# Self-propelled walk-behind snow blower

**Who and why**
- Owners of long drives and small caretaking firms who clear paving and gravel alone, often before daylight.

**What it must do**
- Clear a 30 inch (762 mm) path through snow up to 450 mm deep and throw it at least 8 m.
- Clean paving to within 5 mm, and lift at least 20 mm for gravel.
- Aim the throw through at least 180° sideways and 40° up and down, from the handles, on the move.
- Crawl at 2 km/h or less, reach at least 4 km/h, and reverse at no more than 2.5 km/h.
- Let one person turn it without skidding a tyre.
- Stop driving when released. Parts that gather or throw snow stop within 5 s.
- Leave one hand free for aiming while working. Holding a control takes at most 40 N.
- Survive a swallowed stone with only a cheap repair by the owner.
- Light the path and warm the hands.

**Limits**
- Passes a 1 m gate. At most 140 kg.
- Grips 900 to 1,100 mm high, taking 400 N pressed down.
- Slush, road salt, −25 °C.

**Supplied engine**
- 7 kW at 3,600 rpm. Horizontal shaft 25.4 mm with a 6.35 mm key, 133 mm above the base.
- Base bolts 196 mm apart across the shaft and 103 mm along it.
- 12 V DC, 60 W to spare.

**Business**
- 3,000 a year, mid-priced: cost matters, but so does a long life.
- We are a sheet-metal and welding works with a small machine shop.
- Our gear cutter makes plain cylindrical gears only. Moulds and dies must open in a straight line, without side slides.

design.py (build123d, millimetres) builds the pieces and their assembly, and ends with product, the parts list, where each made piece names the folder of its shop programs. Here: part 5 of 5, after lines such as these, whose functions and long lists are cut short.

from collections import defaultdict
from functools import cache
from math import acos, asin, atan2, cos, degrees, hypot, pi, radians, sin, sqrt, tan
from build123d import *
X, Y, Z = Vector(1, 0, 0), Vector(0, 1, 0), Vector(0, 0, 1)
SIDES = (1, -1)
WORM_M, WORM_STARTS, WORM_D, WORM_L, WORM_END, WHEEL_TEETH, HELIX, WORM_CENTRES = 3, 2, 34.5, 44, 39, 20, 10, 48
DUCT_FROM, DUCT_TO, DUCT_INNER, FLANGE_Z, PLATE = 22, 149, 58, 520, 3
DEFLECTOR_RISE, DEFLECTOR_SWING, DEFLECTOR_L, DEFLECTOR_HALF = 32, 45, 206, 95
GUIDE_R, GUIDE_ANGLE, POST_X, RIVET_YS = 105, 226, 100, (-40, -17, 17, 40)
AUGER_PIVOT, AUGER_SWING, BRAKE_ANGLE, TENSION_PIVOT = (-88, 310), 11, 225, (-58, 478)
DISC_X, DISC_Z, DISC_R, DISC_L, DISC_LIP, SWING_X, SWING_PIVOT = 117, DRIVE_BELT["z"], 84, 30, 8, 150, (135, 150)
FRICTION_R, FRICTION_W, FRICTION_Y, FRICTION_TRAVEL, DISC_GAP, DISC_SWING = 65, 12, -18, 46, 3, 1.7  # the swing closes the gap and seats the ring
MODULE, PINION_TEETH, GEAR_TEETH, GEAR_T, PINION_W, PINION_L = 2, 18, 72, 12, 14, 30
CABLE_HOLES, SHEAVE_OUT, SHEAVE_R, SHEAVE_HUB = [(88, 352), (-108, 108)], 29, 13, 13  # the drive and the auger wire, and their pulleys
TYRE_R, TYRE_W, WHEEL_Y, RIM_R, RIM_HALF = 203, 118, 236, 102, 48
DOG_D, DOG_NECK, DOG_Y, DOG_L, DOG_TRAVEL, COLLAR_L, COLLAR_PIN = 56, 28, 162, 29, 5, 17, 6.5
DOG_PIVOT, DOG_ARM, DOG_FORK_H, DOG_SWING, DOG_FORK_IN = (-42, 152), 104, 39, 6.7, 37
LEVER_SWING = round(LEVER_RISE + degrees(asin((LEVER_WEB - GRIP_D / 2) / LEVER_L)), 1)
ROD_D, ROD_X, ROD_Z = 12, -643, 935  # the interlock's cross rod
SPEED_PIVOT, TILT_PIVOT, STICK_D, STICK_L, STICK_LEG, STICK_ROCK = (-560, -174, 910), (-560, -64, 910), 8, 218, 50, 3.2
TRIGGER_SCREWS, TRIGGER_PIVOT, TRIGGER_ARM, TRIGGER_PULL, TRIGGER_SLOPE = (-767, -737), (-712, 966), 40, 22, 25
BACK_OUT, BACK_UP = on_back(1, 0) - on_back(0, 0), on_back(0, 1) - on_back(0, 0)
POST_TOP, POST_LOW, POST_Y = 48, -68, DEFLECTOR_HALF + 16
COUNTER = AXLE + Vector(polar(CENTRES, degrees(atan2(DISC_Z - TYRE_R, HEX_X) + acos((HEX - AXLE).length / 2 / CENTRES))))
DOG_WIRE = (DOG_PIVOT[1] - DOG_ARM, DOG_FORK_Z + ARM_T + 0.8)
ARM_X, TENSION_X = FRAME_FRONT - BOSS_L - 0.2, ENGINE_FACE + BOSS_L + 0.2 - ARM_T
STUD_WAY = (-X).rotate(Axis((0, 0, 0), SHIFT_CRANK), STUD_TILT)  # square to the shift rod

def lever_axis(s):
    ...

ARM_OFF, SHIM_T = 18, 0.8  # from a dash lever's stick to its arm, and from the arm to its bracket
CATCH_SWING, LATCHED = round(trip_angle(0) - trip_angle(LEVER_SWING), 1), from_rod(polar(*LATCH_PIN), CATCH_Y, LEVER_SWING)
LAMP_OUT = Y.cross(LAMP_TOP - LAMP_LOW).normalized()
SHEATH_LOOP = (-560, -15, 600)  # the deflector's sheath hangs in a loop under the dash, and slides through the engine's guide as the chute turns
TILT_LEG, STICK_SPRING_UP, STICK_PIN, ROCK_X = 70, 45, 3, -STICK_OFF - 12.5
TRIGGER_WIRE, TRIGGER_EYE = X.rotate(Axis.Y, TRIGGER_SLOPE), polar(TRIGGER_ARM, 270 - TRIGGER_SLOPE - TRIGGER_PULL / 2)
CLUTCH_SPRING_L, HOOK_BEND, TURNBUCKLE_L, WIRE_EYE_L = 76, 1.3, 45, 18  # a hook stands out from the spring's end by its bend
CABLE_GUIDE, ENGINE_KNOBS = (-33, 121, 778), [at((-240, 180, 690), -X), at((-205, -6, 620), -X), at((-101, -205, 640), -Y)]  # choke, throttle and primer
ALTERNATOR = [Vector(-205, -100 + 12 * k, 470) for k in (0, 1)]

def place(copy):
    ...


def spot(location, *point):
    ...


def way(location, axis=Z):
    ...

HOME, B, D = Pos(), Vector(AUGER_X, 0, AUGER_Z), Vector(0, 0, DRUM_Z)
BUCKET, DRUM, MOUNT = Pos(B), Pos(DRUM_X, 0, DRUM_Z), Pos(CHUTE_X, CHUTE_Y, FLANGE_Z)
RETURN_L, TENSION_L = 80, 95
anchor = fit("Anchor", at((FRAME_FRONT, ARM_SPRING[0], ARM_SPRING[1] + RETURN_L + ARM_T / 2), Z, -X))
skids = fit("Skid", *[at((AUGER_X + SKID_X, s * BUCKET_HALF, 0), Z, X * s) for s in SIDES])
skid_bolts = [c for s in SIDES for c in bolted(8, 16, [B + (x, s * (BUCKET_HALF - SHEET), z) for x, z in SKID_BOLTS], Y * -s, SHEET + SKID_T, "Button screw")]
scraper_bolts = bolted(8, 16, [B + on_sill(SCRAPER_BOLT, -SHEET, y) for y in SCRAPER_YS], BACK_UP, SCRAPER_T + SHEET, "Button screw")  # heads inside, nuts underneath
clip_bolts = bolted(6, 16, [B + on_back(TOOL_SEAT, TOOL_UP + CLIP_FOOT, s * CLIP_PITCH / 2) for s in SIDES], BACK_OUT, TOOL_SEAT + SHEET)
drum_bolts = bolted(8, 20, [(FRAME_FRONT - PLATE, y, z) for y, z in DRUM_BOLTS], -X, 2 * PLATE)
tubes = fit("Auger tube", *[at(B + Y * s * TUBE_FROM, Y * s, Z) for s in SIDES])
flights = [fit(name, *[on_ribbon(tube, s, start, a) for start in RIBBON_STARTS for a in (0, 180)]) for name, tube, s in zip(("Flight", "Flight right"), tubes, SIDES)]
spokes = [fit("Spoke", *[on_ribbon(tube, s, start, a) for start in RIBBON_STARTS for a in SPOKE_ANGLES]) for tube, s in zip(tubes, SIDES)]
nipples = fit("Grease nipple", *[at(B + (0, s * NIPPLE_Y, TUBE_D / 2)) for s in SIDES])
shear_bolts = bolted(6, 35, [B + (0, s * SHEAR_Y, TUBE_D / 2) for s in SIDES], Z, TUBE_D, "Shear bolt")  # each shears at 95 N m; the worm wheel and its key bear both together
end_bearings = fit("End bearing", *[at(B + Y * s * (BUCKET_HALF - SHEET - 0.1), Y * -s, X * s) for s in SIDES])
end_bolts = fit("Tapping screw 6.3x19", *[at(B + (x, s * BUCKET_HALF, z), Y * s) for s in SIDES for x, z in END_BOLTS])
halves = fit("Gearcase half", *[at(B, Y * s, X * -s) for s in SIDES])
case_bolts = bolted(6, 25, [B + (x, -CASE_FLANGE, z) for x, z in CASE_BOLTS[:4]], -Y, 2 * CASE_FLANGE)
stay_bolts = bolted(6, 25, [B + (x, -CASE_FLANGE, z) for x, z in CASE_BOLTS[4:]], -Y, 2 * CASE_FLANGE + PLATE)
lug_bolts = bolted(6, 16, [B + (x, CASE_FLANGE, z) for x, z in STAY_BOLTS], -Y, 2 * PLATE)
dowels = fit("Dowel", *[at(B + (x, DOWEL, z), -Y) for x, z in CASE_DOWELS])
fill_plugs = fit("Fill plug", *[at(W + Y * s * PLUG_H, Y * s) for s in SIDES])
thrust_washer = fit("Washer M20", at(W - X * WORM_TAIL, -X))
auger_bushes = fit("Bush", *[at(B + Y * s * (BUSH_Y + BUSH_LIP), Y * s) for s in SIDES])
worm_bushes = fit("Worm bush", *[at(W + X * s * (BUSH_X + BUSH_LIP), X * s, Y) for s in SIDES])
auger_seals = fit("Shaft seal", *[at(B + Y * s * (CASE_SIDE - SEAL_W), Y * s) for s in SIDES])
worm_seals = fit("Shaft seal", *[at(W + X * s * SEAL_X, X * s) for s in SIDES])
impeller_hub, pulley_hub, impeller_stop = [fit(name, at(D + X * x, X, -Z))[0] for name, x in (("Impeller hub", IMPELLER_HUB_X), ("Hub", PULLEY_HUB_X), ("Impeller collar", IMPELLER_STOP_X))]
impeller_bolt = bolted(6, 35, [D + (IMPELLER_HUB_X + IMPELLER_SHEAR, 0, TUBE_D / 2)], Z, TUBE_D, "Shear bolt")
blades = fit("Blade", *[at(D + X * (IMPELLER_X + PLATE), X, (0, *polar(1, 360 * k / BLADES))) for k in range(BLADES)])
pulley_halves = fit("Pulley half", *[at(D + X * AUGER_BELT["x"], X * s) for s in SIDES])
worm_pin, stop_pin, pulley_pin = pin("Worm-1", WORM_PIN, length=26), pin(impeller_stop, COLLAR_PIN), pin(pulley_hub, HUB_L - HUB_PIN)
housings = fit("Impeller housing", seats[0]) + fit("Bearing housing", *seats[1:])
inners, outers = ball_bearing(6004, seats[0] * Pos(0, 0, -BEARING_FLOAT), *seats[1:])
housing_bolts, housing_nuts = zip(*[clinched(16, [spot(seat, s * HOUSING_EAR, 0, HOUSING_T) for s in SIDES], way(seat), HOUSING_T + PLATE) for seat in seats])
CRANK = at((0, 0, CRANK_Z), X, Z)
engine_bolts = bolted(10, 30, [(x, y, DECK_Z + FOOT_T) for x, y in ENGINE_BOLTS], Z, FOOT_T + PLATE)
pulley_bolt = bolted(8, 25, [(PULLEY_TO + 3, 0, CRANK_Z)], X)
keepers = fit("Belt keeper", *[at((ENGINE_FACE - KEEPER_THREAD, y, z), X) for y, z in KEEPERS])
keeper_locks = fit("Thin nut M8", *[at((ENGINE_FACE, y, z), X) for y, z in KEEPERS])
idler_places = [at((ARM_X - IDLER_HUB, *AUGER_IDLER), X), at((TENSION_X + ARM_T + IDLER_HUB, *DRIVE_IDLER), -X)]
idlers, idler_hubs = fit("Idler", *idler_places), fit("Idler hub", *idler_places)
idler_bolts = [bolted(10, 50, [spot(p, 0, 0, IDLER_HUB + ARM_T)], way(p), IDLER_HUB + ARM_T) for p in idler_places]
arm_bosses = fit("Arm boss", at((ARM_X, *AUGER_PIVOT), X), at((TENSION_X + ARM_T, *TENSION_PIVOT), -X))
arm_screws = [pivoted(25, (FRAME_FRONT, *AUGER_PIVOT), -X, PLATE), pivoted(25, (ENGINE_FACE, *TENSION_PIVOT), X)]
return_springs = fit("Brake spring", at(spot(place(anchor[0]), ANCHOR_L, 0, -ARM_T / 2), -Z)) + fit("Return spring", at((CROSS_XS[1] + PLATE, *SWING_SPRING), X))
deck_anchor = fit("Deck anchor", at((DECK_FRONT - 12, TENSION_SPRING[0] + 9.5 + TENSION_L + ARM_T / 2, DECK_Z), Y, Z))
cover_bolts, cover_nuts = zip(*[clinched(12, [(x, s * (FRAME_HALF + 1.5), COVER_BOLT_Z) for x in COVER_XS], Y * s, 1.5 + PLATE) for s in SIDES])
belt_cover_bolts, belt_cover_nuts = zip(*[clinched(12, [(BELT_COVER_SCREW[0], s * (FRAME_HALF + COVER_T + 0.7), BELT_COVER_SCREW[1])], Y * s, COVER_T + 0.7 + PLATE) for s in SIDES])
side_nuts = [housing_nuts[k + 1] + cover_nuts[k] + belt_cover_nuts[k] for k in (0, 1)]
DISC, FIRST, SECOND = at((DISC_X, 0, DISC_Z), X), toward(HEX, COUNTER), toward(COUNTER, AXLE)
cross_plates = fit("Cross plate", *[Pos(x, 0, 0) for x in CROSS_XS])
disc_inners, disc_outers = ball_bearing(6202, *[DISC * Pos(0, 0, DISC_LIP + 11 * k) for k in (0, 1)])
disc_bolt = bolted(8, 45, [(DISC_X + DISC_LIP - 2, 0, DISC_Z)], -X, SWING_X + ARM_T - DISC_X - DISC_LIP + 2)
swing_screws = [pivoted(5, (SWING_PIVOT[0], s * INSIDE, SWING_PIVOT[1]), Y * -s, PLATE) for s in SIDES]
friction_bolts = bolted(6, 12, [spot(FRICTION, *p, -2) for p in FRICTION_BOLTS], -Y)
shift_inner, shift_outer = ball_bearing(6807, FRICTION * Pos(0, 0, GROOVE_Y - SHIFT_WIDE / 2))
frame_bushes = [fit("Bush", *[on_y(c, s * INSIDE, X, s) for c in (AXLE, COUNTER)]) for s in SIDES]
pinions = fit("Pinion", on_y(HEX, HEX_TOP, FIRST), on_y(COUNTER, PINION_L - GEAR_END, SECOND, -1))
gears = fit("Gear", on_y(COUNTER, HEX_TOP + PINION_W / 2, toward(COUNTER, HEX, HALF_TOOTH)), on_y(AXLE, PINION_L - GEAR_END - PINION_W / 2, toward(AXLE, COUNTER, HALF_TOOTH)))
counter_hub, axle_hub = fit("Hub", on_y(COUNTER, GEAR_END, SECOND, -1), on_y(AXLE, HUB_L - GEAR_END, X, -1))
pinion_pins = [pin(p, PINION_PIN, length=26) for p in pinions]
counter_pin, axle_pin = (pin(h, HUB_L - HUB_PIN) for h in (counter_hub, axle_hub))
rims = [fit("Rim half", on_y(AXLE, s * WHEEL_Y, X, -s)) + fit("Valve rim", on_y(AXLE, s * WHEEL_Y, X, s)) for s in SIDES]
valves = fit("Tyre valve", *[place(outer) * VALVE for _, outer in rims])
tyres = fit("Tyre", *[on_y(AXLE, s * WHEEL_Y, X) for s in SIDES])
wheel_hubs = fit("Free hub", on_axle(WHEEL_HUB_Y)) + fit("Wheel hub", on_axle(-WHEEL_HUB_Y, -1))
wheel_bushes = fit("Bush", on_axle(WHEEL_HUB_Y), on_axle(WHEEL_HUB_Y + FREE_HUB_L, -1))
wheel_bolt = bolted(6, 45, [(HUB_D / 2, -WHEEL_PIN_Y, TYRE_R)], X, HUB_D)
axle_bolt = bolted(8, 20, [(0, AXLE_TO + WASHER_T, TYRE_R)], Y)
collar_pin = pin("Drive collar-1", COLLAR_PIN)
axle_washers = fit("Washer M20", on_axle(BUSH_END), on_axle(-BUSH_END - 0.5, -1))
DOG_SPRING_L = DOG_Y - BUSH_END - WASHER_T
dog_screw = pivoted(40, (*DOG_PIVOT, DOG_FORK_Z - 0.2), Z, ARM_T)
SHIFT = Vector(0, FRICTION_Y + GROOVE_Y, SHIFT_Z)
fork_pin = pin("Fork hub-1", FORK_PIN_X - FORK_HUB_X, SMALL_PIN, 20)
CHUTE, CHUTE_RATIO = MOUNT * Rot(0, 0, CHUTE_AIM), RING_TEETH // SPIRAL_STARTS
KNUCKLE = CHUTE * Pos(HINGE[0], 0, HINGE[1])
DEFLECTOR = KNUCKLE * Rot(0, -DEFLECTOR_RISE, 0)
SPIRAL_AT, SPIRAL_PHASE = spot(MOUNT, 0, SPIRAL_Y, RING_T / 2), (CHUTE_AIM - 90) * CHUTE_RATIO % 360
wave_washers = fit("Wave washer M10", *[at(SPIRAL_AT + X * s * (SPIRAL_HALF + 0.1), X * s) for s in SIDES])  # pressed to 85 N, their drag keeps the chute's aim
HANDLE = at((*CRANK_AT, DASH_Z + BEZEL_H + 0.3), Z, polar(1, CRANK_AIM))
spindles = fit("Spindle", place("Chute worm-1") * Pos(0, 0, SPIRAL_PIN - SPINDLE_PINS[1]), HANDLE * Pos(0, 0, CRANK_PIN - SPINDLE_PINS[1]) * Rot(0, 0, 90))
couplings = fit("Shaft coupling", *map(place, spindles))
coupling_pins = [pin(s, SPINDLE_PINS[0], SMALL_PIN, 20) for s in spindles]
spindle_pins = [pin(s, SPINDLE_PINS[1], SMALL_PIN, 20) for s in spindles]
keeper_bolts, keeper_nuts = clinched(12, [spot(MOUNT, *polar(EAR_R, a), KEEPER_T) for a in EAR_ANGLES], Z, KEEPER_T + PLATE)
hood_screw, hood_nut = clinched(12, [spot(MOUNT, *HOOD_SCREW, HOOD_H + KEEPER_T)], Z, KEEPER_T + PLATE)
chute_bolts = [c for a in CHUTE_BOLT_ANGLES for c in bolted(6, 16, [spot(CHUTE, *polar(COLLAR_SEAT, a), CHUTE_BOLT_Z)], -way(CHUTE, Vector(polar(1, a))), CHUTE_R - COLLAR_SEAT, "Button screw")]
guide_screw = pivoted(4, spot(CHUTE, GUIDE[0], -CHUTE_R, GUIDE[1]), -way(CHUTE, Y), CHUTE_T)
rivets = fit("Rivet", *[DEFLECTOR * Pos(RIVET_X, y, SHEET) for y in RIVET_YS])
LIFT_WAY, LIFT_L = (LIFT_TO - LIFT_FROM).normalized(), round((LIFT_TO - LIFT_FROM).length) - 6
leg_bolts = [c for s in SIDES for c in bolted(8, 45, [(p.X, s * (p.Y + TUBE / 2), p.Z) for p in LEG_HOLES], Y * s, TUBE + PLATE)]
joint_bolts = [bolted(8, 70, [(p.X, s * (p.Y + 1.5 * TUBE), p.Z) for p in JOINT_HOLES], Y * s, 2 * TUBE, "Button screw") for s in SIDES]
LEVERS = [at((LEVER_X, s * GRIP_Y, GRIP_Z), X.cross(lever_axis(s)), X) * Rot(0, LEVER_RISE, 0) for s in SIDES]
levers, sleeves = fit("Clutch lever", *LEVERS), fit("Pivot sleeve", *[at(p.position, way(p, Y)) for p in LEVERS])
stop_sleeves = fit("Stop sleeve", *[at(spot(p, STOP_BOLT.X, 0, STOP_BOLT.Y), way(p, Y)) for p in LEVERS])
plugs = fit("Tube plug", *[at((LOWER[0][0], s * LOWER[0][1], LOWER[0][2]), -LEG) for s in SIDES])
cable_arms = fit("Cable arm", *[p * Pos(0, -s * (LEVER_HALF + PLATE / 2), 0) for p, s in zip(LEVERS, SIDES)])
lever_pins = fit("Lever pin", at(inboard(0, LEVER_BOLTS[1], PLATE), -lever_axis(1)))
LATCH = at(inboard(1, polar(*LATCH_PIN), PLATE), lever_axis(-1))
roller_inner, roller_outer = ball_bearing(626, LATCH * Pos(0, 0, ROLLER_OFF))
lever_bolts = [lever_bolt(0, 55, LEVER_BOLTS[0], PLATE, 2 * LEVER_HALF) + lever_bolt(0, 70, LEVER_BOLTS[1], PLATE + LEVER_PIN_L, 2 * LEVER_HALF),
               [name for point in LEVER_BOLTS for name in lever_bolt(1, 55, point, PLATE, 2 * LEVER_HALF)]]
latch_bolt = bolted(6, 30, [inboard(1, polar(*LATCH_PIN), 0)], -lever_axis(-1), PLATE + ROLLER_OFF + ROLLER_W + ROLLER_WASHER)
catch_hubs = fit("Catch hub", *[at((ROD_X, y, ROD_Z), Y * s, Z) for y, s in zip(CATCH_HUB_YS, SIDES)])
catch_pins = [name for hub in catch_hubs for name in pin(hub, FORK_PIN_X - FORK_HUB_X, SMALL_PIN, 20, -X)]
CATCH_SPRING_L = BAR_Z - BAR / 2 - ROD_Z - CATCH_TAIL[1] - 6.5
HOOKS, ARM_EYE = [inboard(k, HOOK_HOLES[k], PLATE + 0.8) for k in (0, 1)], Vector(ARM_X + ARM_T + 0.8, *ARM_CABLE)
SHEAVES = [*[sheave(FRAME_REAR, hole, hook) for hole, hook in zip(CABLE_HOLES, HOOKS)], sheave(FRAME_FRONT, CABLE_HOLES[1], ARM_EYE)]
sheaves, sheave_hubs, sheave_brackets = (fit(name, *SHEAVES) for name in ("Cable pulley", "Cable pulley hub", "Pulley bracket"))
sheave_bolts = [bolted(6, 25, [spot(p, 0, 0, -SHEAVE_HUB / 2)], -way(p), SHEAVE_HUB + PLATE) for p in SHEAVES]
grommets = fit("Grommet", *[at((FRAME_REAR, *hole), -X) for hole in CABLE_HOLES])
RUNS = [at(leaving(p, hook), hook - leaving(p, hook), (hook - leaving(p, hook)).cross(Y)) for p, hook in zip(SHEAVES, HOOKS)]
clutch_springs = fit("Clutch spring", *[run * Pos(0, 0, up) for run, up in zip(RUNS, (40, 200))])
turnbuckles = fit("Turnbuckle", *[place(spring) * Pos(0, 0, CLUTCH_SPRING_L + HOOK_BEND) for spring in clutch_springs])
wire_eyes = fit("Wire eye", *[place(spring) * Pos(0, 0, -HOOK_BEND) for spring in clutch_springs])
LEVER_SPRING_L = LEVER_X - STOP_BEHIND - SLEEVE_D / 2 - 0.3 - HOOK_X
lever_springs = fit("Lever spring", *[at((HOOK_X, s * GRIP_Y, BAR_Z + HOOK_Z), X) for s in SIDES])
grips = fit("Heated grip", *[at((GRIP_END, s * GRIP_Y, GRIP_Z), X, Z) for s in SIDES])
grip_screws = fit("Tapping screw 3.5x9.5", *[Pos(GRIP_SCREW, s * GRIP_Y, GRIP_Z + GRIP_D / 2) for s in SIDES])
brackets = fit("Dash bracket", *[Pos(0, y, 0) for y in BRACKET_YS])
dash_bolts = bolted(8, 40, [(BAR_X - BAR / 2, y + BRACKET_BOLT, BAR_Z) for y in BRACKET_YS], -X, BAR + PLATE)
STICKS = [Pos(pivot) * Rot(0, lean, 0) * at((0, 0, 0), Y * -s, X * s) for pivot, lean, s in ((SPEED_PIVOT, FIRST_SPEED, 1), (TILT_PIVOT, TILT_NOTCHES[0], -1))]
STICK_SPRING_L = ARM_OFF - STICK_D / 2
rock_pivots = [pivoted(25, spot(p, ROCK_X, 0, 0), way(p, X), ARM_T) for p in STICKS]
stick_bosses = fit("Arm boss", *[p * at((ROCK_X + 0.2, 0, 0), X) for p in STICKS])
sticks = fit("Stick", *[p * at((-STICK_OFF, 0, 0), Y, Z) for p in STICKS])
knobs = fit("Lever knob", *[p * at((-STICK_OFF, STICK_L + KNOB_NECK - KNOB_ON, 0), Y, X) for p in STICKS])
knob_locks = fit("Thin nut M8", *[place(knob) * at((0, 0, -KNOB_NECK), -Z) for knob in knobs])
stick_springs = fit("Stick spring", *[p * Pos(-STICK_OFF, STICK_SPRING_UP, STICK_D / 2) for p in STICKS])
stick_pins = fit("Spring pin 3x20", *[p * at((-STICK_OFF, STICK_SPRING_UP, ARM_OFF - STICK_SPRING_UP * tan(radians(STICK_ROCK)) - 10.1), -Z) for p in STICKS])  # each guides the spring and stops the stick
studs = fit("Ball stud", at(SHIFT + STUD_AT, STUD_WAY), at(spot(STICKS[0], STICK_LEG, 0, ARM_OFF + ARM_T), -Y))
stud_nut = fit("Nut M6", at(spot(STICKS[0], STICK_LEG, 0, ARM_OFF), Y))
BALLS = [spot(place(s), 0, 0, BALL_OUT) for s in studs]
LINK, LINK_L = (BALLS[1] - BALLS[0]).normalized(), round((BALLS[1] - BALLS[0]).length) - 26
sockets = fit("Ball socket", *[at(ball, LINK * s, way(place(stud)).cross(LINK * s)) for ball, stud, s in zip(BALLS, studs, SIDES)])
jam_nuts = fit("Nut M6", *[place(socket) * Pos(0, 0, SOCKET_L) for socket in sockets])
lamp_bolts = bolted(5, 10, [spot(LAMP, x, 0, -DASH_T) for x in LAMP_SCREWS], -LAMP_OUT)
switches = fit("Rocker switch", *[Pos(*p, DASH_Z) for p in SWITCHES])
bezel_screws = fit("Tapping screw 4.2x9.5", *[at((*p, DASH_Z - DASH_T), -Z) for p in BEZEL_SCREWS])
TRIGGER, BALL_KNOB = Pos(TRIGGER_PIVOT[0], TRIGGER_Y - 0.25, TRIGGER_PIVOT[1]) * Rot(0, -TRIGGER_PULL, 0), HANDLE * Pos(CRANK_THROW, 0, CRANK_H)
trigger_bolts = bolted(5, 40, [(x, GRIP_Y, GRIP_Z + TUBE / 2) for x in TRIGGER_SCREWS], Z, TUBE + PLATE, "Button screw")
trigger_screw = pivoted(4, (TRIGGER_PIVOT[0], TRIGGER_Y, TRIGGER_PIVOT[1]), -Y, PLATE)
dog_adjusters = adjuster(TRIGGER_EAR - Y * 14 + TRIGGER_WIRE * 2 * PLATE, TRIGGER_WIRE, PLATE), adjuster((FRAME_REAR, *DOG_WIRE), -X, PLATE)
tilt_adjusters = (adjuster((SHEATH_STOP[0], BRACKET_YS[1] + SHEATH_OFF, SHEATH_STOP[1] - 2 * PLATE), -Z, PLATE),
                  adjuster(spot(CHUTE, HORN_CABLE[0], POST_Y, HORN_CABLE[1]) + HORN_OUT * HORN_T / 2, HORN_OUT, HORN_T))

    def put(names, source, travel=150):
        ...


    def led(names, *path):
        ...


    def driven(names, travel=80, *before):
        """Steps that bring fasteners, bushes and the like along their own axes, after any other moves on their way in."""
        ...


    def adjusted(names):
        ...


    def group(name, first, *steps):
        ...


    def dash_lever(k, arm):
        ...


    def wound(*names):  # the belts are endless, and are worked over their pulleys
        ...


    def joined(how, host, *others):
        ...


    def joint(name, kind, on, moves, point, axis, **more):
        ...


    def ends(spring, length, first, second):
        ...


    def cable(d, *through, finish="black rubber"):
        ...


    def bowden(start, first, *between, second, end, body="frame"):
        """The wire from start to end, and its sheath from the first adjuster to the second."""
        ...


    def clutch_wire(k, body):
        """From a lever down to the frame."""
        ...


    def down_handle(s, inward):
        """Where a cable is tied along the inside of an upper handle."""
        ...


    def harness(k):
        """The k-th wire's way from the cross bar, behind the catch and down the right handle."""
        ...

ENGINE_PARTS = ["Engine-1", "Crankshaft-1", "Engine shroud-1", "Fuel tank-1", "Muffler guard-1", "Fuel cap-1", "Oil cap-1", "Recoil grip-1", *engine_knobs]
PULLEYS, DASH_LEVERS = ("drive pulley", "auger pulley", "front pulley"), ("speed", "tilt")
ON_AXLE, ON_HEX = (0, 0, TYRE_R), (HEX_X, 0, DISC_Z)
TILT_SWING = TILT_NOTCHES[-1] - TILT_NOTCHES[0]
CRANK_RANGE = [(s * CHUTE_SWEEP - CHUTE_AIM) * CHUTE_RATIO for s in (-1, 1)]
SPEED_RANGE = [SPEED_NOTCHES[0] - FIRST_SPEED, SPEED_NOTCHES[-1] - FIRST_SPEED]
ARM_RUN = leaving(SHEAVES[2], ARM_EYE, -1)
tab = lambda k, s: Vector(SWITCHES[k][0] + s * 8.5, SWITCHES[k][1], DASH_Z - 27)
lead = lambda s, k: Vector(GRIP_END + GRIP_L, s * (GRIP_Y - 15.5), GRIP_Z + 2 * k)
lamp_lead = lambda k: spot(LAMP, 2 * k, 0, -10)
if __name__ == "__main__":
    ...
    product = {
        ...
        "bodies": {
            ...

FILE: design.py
            "shift collar": ["Shift collar-1", *shift_outer, "Collar snap ring-1"],
            "countershaft": ["Countershaft-1", gears[0], counter_hub, pinions[1], *counter_pin, *pinion_pins[1]],
            "axle": ["Axle-1", gears[1], axle_hub, "Drive collar-1", "Drive plate-1", *axle_pin, *collar_pin, *axle_washers, "Axle spacer-1", "Axle sleeve-1", "Axle washer-1", *axle_bolt,
                     *rims[1], tyres[1], wheel_hubs[1], valves[1], *wheel_bolt, "Dog spring-1"],
            "left wheel": [wheel_hubs[0], *wheel_bushes, "Clutch ring-1", *rims[0], tyres[0], valves[0]],
            **{name: [copy] for name, copy in zip(PULLEYS, sheaves)},
            "dog": ["Dog-1", "Dog plate-1"],
            "dog fork": ["Dog fork-1"],
            "trigger": ["Trigger-1"],
            "shift shaft": ["Shift shaft-1", "Fork hub-1", "Shift fork-1", *fork_pin, studs[0]],
            "shift rod": ["Shift rod-1", *sockets, *jam_nuts],
            "speed arm": ["Speed arm-1", *rock_pivots[0], studs[1], *stud_nut],
            "tilt arm": ["Tilt arm-1", *rock_pivots[1]],
            **{f"{name} lever": [sticks[k], stick_bosses[k], stick_pins[k], knobs[k], knob_locks[k]] for k, name in enumerate(DASH_LEVERS)},
            "drive lever": [levers[0], cable_arms[0], stop_sleeves[0], lever_pins[0], *lever_bolts[0]],
            "auger lever": [levers[1], cable_arms[1], stop_sleeves[1], "Roller spacer-1", *roller_inner, "Roller washer-1", *lever_bolts[1], *latch_bolt],
            "latch roller": roller_outer,
            "catch": ["Catch rod-1", "Trip arm-1", "Catch-1", *catch_hubs, *catch_pins],
            "crank": ["Crank-1", "Knob spindle-1", spindles[1], couplings[1], *coupling_pins[1], *spindle_pins[1]],
            "crank knob": ["Crank knob-1"],
            "chute worm": ["Chute worm-1", spindles[0], couplings[0], *coupling_pins[0], *spindle_pins[0]],
            "chute": ["Chute ring-1", "Chute-1", "Hand guard-1", "Spring horn-1", "Chute leaf-1", "Deflector spring-1", *chute_bolts, *guide_screw, *tilt_adjusters[1]],
            "deflector": ["Deflector-1", "Hinge pad-1", "Spring post-1", "Deflector leaf-1", *rivets],
        },
        "joins": [
            *joined("weld", "Bucket back-1", "Bucket side left-1", "Bucket side right-1", "Bucket rib-1", "Bucket rib-2", "Stay lug-1", "Drum-1", "Drum hood-1"),
            *joined("weld", "Drum-1", "Drum hood-1", "Drum back-1", "Duct-1", "Duct wall-1"),
            *joined("weld", "Duct-1", "Duct wall-1", "Chute flange-1"),
            *joined("weld", "Chute flange-1", "Worm bracket-1"),
            *joined("weld", "Drum back-1", *anchor, sheave_brackets[2]),
            *joined("weld", "Deck-1", "Frame side left-1", "Frame side right-1", *deck_anchor, *sheave_brackets[:2]),
            *joined("weld", "Frame side left-1", "Dog bracket-1", "Belt guard-1", *cross_plates),
            *joined("weld", "Frame side right-1", *cross_plates),
            *[j for tube, its in zip(tubes, spokes) for j in joined("weld", tube, *its)],
            *[j for k in (0, 1) for n, flight in enumerate(flights[k]) for j in joined("weld", flight, *spokes[k][n // 2 * 5 + n % 2 * 2:][:3])],
            *[[*pair, "weld"] for its in flights for pair in (its[:2], its[2:])],
            *joined("weld", "Impeller plate-1", impeller_hub, *blades),
            *joined("weld", pulley_hub, *pulley_halves), [*pulley_halves, "weld"],
            *[j for hub, its in zip(wheel_hubs, rims) for j in [*joined("weld", hub, *its), [*its, "weld"]]],
            [gears[0], counter_hub, "weld"], [gears[1], axle_hub, "weld"], ["Shift fork-1", "Fork hub-1", "weld"],
            ["Auger arm-1", arm_bosses[0], "weld"], ["Tension arm-1", arm_bosses[1], "weld"],
            *[[*pair, "weld"] for pair in [*zip(sticks, stick_bosses), *zip(("Trip arm-1", "Catch-1"), catch_hubs)]],
            ["Dog plate-1", "Dog-1", "weld"], ["Drive plate-1", "Drive collar-1", "weld"], ["Clutch ring-1", wheel_hubs[0], "weld"],
            *joined("weld", "Upper handle left-1", "Cross bar-1", sleeves[0]),

            *joined("weld", "Upper handle right-1", "Cross bar-1", sleeves[1]),
            *joined("weld", "Dash-1", *brackets),
            *joined("weld", "Chute-1", "Hand guard-1", "Spring horn-1", "Chute leaf-1"),
            *joined("weld", "Deflector-1", "Spring post-1"),

            *joined("press", "Frame side left-1", *frame_bushes[0], *side_nuts[0]),
            *joined("press", "Frame side right-1", *frame_bushes[1], *side_nuts[1]),
            *joined("press", "Drum back-1", *housing_nuts[0]), *joined("press", "Chute flange-1", *keeper_nuts), *joined("press", "Worm bracket-1", *hood_nut),
            *joined("press", "Lower handle-1", *plugs), *joined("press", "Catch rod-1", *catch_pins), *joined("press", "Deck-1", *grommets),
            *[[*pair, "press"] for pair in [*zip(outers[1:], housings[1:]), *zip(auger_bushes, halves), *zip(auger_seals, halves), *zip(nipples, tubes), *zip(stick_pins, sticks)]],
            *joined("press", halves[0], *dowels), *joined("clamp", halves[0], *worm_seals),
            [*shift_inner, "Friction hub-1", "press"], [*shift_outer, "Shift collar-1", "press"],
            ["Hub snap ring-1", "Friction hub-1", "snap"], ["Collar snap ring-1", "Shift collar-1", "snap"],
            *[j for tyre, valve, (_, outer) in zip(tyres, valves, rims) for j in joined("press", outer, tyre, valve)],  # the air holds each tyre's beads on both rim halves
            *joined("press", "Drive disc-1", *disc_outers),
            *joined("press", "Hex shaft-1", *inners[1:], *pinion_pins[0]),
            *joined("press", "Impeller shaft-1", inners[0], *worm_pin, *stop_pin, *pulley_pin),
            *joined("press", "Countershaft-1", *counter_pin, *pinion_pins[1]),
            *joined("press", "Axle-1", *axle_pin, *collar_pin), *joined("press", wheel_hubs[0], *wheel_bushes),
            *[j for k in (0, 1) for j in joined("press", spindles[k], *coupling_pins[k], *spindle_pins[k])],
            [*fork_pin, "Shift shaft-1", "press"],
            [grips[0], "Upper handle left-1", "press"], [grips[1], "Upper handle right-1", "press"],
            ["Friction ring-1", "Friction plate-1", "overmould"], ["Tool-1", "Tool clip-1", "snap"],
            *joined("snap", "Dash-1", *switches),
        ],
        "joints": [
            joint("engine", "hinge", "frame", "crankshaft", CRANK.position, X),
            joint("impeller", "hinge", "frame", "impeller", D, X),
            joint("augers", "hinge", "frame", "augers", B, Y),
            joint("auger lever", "hinge", "frame", "auger lever", LEVERS[1].position, -lever_axis(-1), range=[0, LEVER_SWING], holds_by="hand"),  # or by the catch, while the drive lever is down
            joint("latch roller", "hinge", "auger lever", "latch roller", LATCH.position, way(LATCH)),
            joint("auger clutch", "hinge", "frame", "auger arm", (ARM_X, *AUGER_PIVOT), -X, range=[0, AUGER_SWING]),
            joint("auger idler", "hinge", "auger arm", "auger idler", idler_places[0].position, X),
            joint("tension", "hinge", "frame", "tension arm", (TENSION_X, *TENSION_PIVOT), X, range=[-10, 10]),  # takes up belts from 4 short to 5 long
            joint("drive idler", "hinge", "tension arm", "drive idler", idler_places[1].position, X),
            joint("drive lever", "hinge", "frame", "drive lever", LEVERS[0].position, -lever_axis(1), range=[0, LEVER_SWING], holds_by="hand"),
            joint("catch", "hinge", "frame", "catch", (ROD_X, 0, ROD_Z), Y, range=[0, CATCH_SWING]),
            joint("drive clutch", "hinge", "frame", "swing plate", (SWING_PIVOT[0], 0, SWING_PIVOT[1]), -Y, range=[0, DISC_SWING]),
            joint("disc", "hinge", "swing plate", "disc", DISC.position, X),
            joint("hex shaft", "hinge", "frame", "hex shaft", ON_HEX, Y),
            joint("friction wheel", "slide", "hex shaft", "friction wheel", ON_HEX, Y, range=[-FRICTION_TRAVEL, FRICTION_TRAVEL]),
            joint("shift collar", "hinge", "friction wheel", "shift collar", ON_HEX, Y),
            joint("countershaft", "hinge", "frame", "countershaft", (COUNTER.X, 0, COUNTER.Y), Y),
            joint("axle", "hinge", "frame", "axle", ON_AXLE, Y),
            joint("left wheel", "hinge", "axle", "left wheel", ON_AXLE, Y, after={"trigger": TRIGGER_PULL}),
            *[joint(name, "hinge", "frame", name, p.position, way(p)) for name, p in zip(PULLEYS, SHEAVES)],
            joint("trigger", "hinge", "frame", "trigger", TRIGGER.position, Y, range=[0, TRIGGER_PULL], holds_by="hand"),
            joint("dog fork", "hinge", "frame", "dog fork", (*DOG_PIVOT, TYRE_R), -Z, range=[0, DOG_SWING]),
            joint("dog", "slide", "axle", "dog", ON_AXLE, -Y, range=[0, DOG_TRAVEL]),
            *[joint(name, "hinge", "frame", f"{name} arm", p.position, Y, range=swing, after={f"{name} rock": STICK_ROCK}, holds_by=[stick, "Dash-1"])
              for name, p, swing, stick in zip(DASH_LEVERS, STICKS, (SPEED_RANGE, [0, TILT_SWING]), sticks)],
            *[joint(f"{name} rock", "hinge", f"{name} arm", f"{name} lever", p.position, way(p, X), range=[0, STICK_ROCK]) for name, p in zip(DASH_LEVERS, STICKS)],
            joint("shift rod", "ball", "speed arm", "shift rod", BALLS[1], LINK),
            joint("shift shaft", "hinge", "frame", "shift shaft", SHIFT, X),
            joint("crank", "hinge", "frame", "crank", HANDLE.position, Z, range=CRANK_RANGE),
            joint("crank knob", "hinge", "crank", "crank knob", BALL_KNOB.position, Z),
            joint("chute worm", "hinge", "frame", "chute worm", SPIRAL_AT, X, holds_by=[wave_washers[0], "Chute worm-1"]),
            joint("chute", "hinge", "frame", "chute", MOUNT.position, Z, range=[a / CHUTE_RATIO for a in CRANK_RANGE]),
            joint("deflector", "hinge", "chute", "deflector", KNUCKLE.position, way(CHUTE, Y), range=[0, DEFLECTOR_SWING]),
        ],
        "stops": [
            *[{"joint": name, "at": 0, "between": [stop, handle]} for name, stop, handle in zip(("drive lever", "auger lever"), stop_sleeves, ("Upper handle left-1", "Upper handle right-1"))],
            *[{"joint": name, "at": LEVER_SWING, "between": [lever, grip]} for name, lever, grip in zip(("drive lever", "auger lever"), levers, grips)],
            *[{"joint": "deflector", "at": a, "between": ["Deflector-1", guide_screw[0]]} for a in (0, DEFLECTOR_SWING)],
            *[{"joint": "crank", "at": a, "between": ["Chute ring-1", "Keeper ring-1"]} for a in CRANK_RANGE],
            {"joint": "trigger", "at": TRIGGER_PULL, "between": ["Trigger-1", grips[0]]},
            *[{"joint": f"{name} rock", "at": STICK_ROCK, "between": [stop, arm]} for name, stop, arm in zip(DASH_LEVERS, stick_pins, ("Speed arm-1", "Tilt arm-1"))],
            {"joint": "dog", "at": 0, "between": ["Dog-1", "Drive collar-1"]},
        ],
        "loops": [{"between": ["shift rod", "shift shaft"], "type": "ball", "at": BALLS[0], "axis": STUD_WAY}],
        "couples": [
            {"follows": "impeller", "drive": "engine", "between": [pulley_halves[0], "Engine pulley-1"], "belt": "Auger belt-1"},  # only while the auger lever tightens the belt
            {"follows": "augers", "drive": "impeller", "ratio": WORM_STARTS / WHEEL_TEETH, "between": ["Worm wheel-1", "Worm-1"]},
            {"follows": "disc", "drive": "engine", "between": ["Drive disc-1", "Engine pulley-1"], "belt": "Drive belt-1"},
            {"follows": "hex shaft", "drive": "disc", "ratio": -FRICTION_Y / FRICTION_R, "between": ["Friction ring-1", "Drive disc-1"], "friction": True},  # only while the drive lever is down, and the ratio of first speed
            {"follows": "countershaft", "drive": "hex shaft", "ratio": -PINION_TEETH / GEAR_TEETH, "between": [gears[0], pinions[0]]},
            {"follows": "axle", "drive": "countershaft", "ratio": -PINION_TEETH / GEAR_TEETH, "between": [gears[1], pinions[1]]},
            {"follows": "auger clutch", "drive": "auger lever", "ratio": AUGER_SWING / LEVER_SWING, "cable": True},  # 13 of the 29 mm stroke take up the belt; the rest pulls the spring to 230 N, on an arm of 20 mm
            {"follows": "drive clutch", "drive": "drive lever", "ratio": DISC_SWING / LEVER_SWING, "cable": True},  # 5 of the 20 mm stroke close the gap; the rest presses the disc on with 310 N, on an arm of 16 mm
            {"follows": "dog fork", "drive": "trigger", "ratio": DOG_SWING / TRIGGER_PULL, "cable": True},
            {"follows": "deflector", "drive": "tilt", "ratio": DEFLECTOR_SWING / TILT_SWING, "cable": True},
            {"follows": "chute worm", "drive": "crank", "ratio": 1, "cable": True},
            {"follows": "chute", "drive": "chute worm", "ratio": 1 / CHUTE_RATIO, "between": ["Chute ring-1", "Chute worm-1"]},
        ],
        "followers": [
            {"joint": "friction wheel", "between": ["Shift collar-1", "Shift fork-1"], "pushed": True},
            {"joint": "dog", "between": ["Dog-1", "Dog fork-1"], "toward": -1},
            {"joint": "catch", "between": ["Trip arm-1", lever_pins[0]], "toward": 1},
            {"joint": "tension", "between": [idlers[1], "Drive belt-1"], "toward": 1},  # its spring holds the idler on the belt
        ],
        "bends": [["Auger belt-1", idlers[0]]],
        "rolls": {"along": X, "wheels": [["axle", tyres[1]]], "driven_by": "axle"},  # the dog carries the left wheel along with the axle
        "springs": [
            *[ends(spring, RETURN_L, "frame", body) for spring, body in zip(return_springs, ("auger arm", "swing plate"))],
            ends("Tension spring-1", TENSION_L, "frame", "tension arm"),
            *[ends(spring, STICK_SPRING_L, f"{name} lever", f"{name} arm") for spring, name in zip(stick_springs, DASH_LEVERS)],
            *[ends(spring, CLUTCH_SPRING_L, "frame", "frame") for spring in clutch_springs],
            ends("Catch spring-1", CATCH_SPRING_L, "frame", "catch"),
            *[ends(spring, LEVER_SPRING_L, "frame", body) for spring, body in zip(lever_springs, ("drive lever", "auger lever"))],
            ends("Deflector spring-1", LIFT_L, "chute", "deflector"),
            ends("Dog spring-1", DOG_SPRING_L, "axle", "dog"),
        ],
        "cables": [
            cable(1.6, *clutch_wire(0, "drive lever"), ("swing plate", (SWING_X, *CABLE_HOLES[0]), X)),
            cable(1.6, *clutch_wire(1, "auger lever"), ("frame", spot(SHEAVES[2], 0, -SHEAVE_R, 0), X), ("frame", ARM_RUN, ARM_EYE - ARM_RUN), ("auger arm", ARM_EYE, ARM_EYE - ARM_RUN)),
            *bowden([("trigger", spot(TRIGGER, TRIGGER_EYE[0], -PLATE - 0.8, TRIGGER_EYE[1]), TRIGGER_WIRE)], dog_adjusters[0], ("frame", (-500, 252, 835), (1, 0, -0.8)), down_handle(1, 22)[1],
                    ("frame", (-300, 180, 500), (0.1, -0.4, -1)), ("frame", (-290, 75, 260), (0.2, -0.4, -1)), second=dog_adjusters[1], end=("dog fork", (DOG_PIVOT[0], *DOG_WIRE), X)),
            *bowden([("tilt arm", spot(STICKS[1], TILT_LEG, 0, ARM_OFF - 0.8), -Z)], tilt_adjusters[0], ("frame", SHEATH_LOOP, (1, 0.5, 0)), ("frame", (-420, 55, 740), (1, 0.4, 0.7)), ("frame", CABLE_GUIDE, (1, 0.08, 0)),
                    ("frame", (200, 195, 770), (1, 0.45, 0)), second=tilt_adjusters[1], body="chute", end=("deflector", spot(DEFLECTOR, POST_X, POST_Y, POST_LOW), way(DEFLECTOR, X))),
            cable(12, ("crank", spot(place(couplings[1]), 0, 0, -32), -Z), ("frame", (-420, 108, 680), (1, 0, -0.55)), ("frame", (-260, 115, 560), (1, 0.4, -0.7)),
                  ("frame", (-40, 245, 500), (1, 0.2, 0)), ("chute worm", spot(place(couplings[0]), 0, 0, -32), X)),
            cable(2.5, ("frame", tab(1, -1), (0, -1, -1)), ("frame", (-676, -80, 997), -Y), *harness(0), ("frame", ALTERNATOR[0], X), finish="red plastic"),
            cable(2.5, ("frame", tab(1, -1), -Z), ("frame", tab(0, -1), Z), finish="red plastic"),
            cable(2.5, ("frame", tab(0, 1), -Z), ("frame", lamp_lead(1), LAMP_OUT), finish="red plastic"),
            cable(2.5, ("frame", lamp_lead(-1), -LAMP_OUT), ("frame", (-640, -20, 998), -X), ("frame", (-680, -80, 994), -Y), *harness(1), ("frame", ALTERNATOR[1], X)),
            *[cable(2.5, ("frame", tab(1, 1), (-1, s, -0.5)), ("frame", (-680, s * 225, 992), Y * s), ("frame", lead(s, 1), -X), finish="red plastic") for s in SIDES],
            *[cable(2.5, ("frame", lead(s, -1), X), ("frame", (-690, s * 225, 989), Y * -s), *[("frame", (-690, -80, 989), -Y)] * (s > 0), *harness(2), ("frame", ALTERNATOR[1], X)) for s in SIDES],
        ],
        "order": [
            {"put": ["Deck-1"]}, group("left side", "Frame side left-1", *driven(side_nuts[0])), group("right side", "Frame side right-1", *driven(side_nuts[1])),

            put("@left side", Y), put("@right side", -Y), put(cross_plates, -Z), put(deck_anchor, Z), put(sheave_brackets[:2], -X), put("Dog bracket-1", Y), put("Belt guard-1", Z),

            put(grommets, -X, 60), *adjusted(dog_adjusters[1]),
            *[step for k in (0, 1) for step in (put([sheaves[k], sheave_hubs[k]], -X), *driven(sheave_bolts[k], 30))],
            put(ENGINE_PARTS, Z, 300), put(engine_bolts[:4], Z, 35), put(engine_bolts[4:], -Z, 320),
            put(frame_bushes[0], -Y, 40), put(frame_bushes[1], Y, 40),
            group("counter gear", counter_hub, put(gears[0], Y)), put("@counter gear", X, 400), put(pinions[1], X, 400),
            put("Countershaft-1", Y, 320), *driven(counter_pin + pinion_pins[1], 40),
            group("axle gear", axle_hub, put(gears[1], Y)), led("@axle gear", Y * 25, X * 400), put("Axle sleeve-1", X, 400),
            put("Axle-1", Y, 640), *driven(axle_pin, 40),
            group("friction wheel", "Friction plate-1", {"put": ["Friction ring-1"], "in_place": "poured"}, put("Friction hub-1", Y), *driven(friction_bolts),  # the ring is vulcanised on in a mould
                  group("shift collar", "Shift collar-1", put(shift_inner + shift_outer, Y), put("Collar snap ring-1", Y)), put("@shift collar", Y), put("Hub snap ring-1", Y)),
            put("@friction wheel", X, 300), put(pinions[0], -Y, 25), put("Hex shaft-1", -Y, 320), put(pinion_pins[0], -FIRST, 250),
            *[step for k, s in ((1, 1), (2, -1)) for step in (
                group(f"bearing {k}", housings[k], put([inners[k], outers[k]], Y * -s, 40)), put(f"@bearing {k}", Y * s, 40), *driven(housing_bolts[k], 30))],
            group("fork", "Fork hub-1", put("Shift fork-1", X)), put("@fork", -Z, 220), put("Shift shaft-1", -X, 320), *driven(fork_pin, 30),
            group("disc", "Drive disc-1", *[put([i, o], X) for i, o in zip(disc_inners, disc_outers)], put("Disc stub-1", X), put("Swing plate-1", X), put("Disc washer-1", -X), *driven(disc_bolt)),
            put("@disc", X), *driven(swing_screws[0] + swing_screws[1], 20, Z * -200), put(return_springs[1], -Z),
            put("Crank key-1", Z, 30), put("Engine pulley-1", X), put("Crank washer-1", X), *driven(pulley_bolt),
            group("tension arm", "Tension arm-1", put(arm_bosses[1], -X), put([idlers[1], idler_hubs[1]], X), *driven(idler_bolts[1])),
            put("@tension arm", X), *driven(arm_screws[1], 120), put("Tension spring-1", X), *wound("Drive belt-1"),
            group("collector", "Bucket back-1", put("Bucket side left-1", Y), put("Bucket side right-1", -Y), put(["Bucket rib-1", "Bucket rib-2"], -X), put("Stay lug-1", -BACK_OUT),
                  put("Drum-1", -X), put("Drum hood-1", Z - X), group("back", "Drum back-1", *driven(housing_nuts[0])), put("@back", -X), put("Duct-1", Z), put("Duct wall-1", Z),
                  group("flange", "Chute flange-1", *driven(keeper_nuts)), put("@flange", Z), group("bracket", "Worm bracket-1", *driven(hood_nut)), put("@bracket", Y),
                  put([*anchor, sheave_brackets[2]], -X), put([sheaves[2], sheave_hubs[2]], -X), *driven(sheave_bolts[2], 30),
                  put("Scraper-1", -BACK_UP), *driven(scraper_bolts), put(skids[0], Y), put(skids[1], -Y), *driven(skid_bolts),
                  group("auger arm", "Auger arm-1", put(arm_bosses[0], X), put([idlers[0], idler_hubs[0]], -X), *driven(idler_bolts[0])),
                  put("@auger arm", -X), *driven(arm_screws[0], 600), put(return_springs[0], -X),
                  group("rotor", "Auger shaft-1", put("Wheel key-1", Z), put("Worm wheel-1", Y, 420),
                        group("worm shaft", "Impeller shaft-1", put("Thrust bearing-1", X), put(thrust_washer, X), put("Worm-1", X), *driven(worm_pin), *driven(worm_bushes + worm_seals, 400)),
                        group("left case", halves[0], put(auger_bushes[0], -Y), *driven(dowels)), group("right case", halves[1], put(auger_bushes[1], Y)),
                        put("@worm shaft", Z), put("@left case", Y, 400), put("@right case", -Y, 400), *driven(case_bolts + fill_plugs), *driven(auger_seals, 400),
                        put(impeller_stop, -X, 200), *driven(stop_pin, 40),
                        group("impeller", "Impeller plate-1", put(impeller_hub, X), put(blades, X)), put("@impeller", -X), *driven(impeller_bolt, 200),
                        *[step for k, s in enumerate(SIDES) for step in (
                            group(f"auger {k + 1}", tubes[k], *[put(spoke, way(place(spoke), X), 60) for spoke in spokes[k]],
                                  *[led(flight, Y * -20 * s, way(place(flight), Y) * 200 * s) for flight in flights[k]], *driven([nipples[k]], 40)), put(f"@auger {k + 1}", Y * s, 400))],
                        *driven(shear_bolts), put(end_bearings[0], Y), put(end_bearings[1], -Y)),
                  put("@rotor", X, 700), *driven(end_bolts, 25), put("Stay-1", X, 300), *driven(stay_bolts + lug_bolts, 30), put("Tool clip-1", BACK_OUT), *driven(clip_bolts, 30),
                  put("Front spacer-1", -X), put([inners[0], outers[0]], -X), put("Rear spacer-1", -X), put(housings[0], -X), *driven(housing_bolts[0]),
                  group("pulley", pulley_hub, put(pulley_halves[0], X), put(pulley_halves[1], -X)), put("@pulley", -X), put(pulley_pin, Z, 220)),
            led("@collector", X * 300), put(drum_bolts[4:6], Y), put(drum_bolts[6:], -Y), put(drum_bolts[:4], -X, 22), *wound("Auger belt-1"),
            *[step for k in (0, 1) for step in (group(f"keeper {k + 1}", keepers[k], put(keeper_locks[k], -X, 25)), put(f"@keeper {k + 1}", X, 20))],
            group("lower handle", "Lower handle-1", *driven(plugs)), put("@lower handle", -X, 200), *driven(leg_bolts[:2] + leg_bolts[4:6]), *driven(leg_bolts[2:4] + leg_bolts[6:], 20, Z * -300), put("Bottom cover-1", -Z), *driven(sum(cover_bolts, [])),
            put(axle_washers[0], Y, 200), put("Dog spring-1", Y, 200), group("dog", "Dog-1", put("Dog plate-1", Y)), put("@dog", Y, 200),
            led("Dog fork-1", X * -DOG_FORK_IN, Y * 200), *driven(dog_screw, 100, Y * 200),
            group("drive collar", "Drive collar-1", put("Drive plate-1", Y)), put("@drive collar", Y, 200), *driven(collar_pin, 70),
            put(axle_washers[1], -Y, 200), put("Axle spacer-1", -Y, 200),
            *[step for k, s in enumerate(SIDES) for step in (
                group(f"wheel {k + 1}", wheel_hubs[k], put(rims[k][0], Y * -s), put(rims[k][1], Y * s), *[put("Clutch ring-1", -Y), put(wheel_bushes[0], -Y), put(wheel_bushes[1], Y)] * (s > 0),
                      *driven([valves[k]], 10), put(tyres[k], Y)), put(f"@wheel {k + 1}", Y * s))],  # each valve is pulled through from inside
            put("Axle washer-1", Y), *driven(axle_bolt + wheel_bolt, 60),
            group("handlebar", "Cross bar-1", put(["Upper handle left-1", "Upper handle right-1"], Z), *driven(sleeves), put(grips, -X, 170), *driven(grip_screws),
                  put("Trigger bracket-1", -Z), *driven(trigger_bolts), led("Trigger-1", -Y * 60), *driven(trigger_screw, 20), *adjusted(dog_adjusters[0]),
                  *[step for k, s in enumerate(SIDES) for step in (put(levers[k], way(LEVERS[k])), put(stop_sleeves[k], -way(LEVERS[k]), 60), put(cable_arms[k], lever_axis(s) * -s, 30),
                                                                  *driven(lever_pins[:1 - k], 30), *driven(lever_bolts[k], 80))],
                  put(lever_springs, -Z)),
            put("@handlebar", -X, 300), *driven(joint_bolts[0] + joint_bolts[1]),
            group("dash", "Dash-1", put(brackets, -Z), *adjusted(tilt_adjusters[0]), put("Lamp-1", LAMP_OUT), *driven(lamp_bolts, 30), put(switches, Z), put("Bezel-1", Z), *driven(bezel_screws),
                  group("crank", "Crank-1", put(spindles[1], -Z), *driven(spindle_pins[1]), put(["Crank knob-1", "Knob spindle-1"], Z)),
                  put("@crank", Z), put(couplings[1], -Z), *driven(coupling_pins[1], 25), *dash_lever(1, "Tilt arm-1")),
            led("@dash", X * 4, Z * 300), *driven(dash_bolts[:4], 120), *driven(dash_bolts[4:], 14, Y * 25, Z * -200),
            group("trip", catch_hubs[0], put("Trip arm-1", Y)), led("@trip", X * -8 + Z * -20, Z * -200), group("catch", catch_hubs[1], put("Catch-1", -Y)), led("@catch", Y * -4, Z * -60, X * -200),
            put("Catch rod-1", Y, 500), *driven(catch_pins, 30), put("Catch spring-1", -X), *[put(names, lever_axis(-1).cross(X), 30) for names in ("Roller spacer-1", roller_inner + roller_outer, "Roller washer-1", latch_bolt[1])], *driven(latch_bolt[:1], 40),
            group("link", "Shift rod-1", *[put(names, LINK * -s) for k, s in enumerate(SIDES) for names in (jam_nuts[k], [studs[k], sockets[k]])]),
            led("@link", STUD_WAY * 13, Z * -110, X * -700), *dash_lever(0, "Speed arm-1"), *driven(stud_nut, 20, Z * -250),
            *[step for k in (0, 1) for step in [put(names[k], way(RUNS[k], X)) for names in (turnbuckles, wire_eyes, clutch_springs)]],
            put("Chute worm-1", -Z), put(wave_washers, -Z), put(spindles[0], X), *driven(spindle_pins[0], 30), put(couplings[0], -X, 30), *driven(coupling_pins[0], 30),
            led("Chute ring-1", Y * -15, Z * 150), put("Keeper ring-1", Z), *driven(keeper_bolts + hood_screw, 30),
            group("chute", "Chute-1", put("Hand guard-1", way(CHUTE, X)), put("Spring horn-1", Z), put(["Chute leaf-1", "Deflector leaf-1"], way(CHUTE, X)),
                  group("deflector", "Deflector-1", put("Spring post-1", way(CHUTE, Y))), put("@deflector", way(DEFLECTOR, X), 250), put("Hinge pad-1", way(DEFLECTOR)), *driven(rivets),
                  *driven(guide_screw, 30), put("Deflector spring-1", way(CHUTE, Y)), *adjusted(tilt_adjusters[1])),
            put("@chute", Z), *driven(chute_bolts[::2], 25, Z * 25, way(CHUTE, X) * 300), *driven(chute_bolts[1::2], 20), put("Tool-1", BACK_OUT, 40),
            put("Belt cover-1", Z, 250), *driven(sum(belt_cover_bolts, [])),
        ],
        "show": [
            {"light": True, "move": {"auger lever": LEVER_SWING}, "seconds": 0.6},
            {"move": {"drive lever": LEVER_SWING}, "seconds": 0.6},
            {"move": {"engine": 4500}, "seconds": 2.6, "steady": True},
            {"move": {"crank": -900}, "seconds": 1.4},
            {"move": {"tilt rock": STICK_ROCK}, "seconds": 0.2},
            {"move": {"tilt": TILT_SWING}, "seconds": 0.8},
        ],
        "carries": [{"on": grips, "newtons": 400}],
        "spec": {"volts": 12, "watts": 40, "grams": 125000},
    }
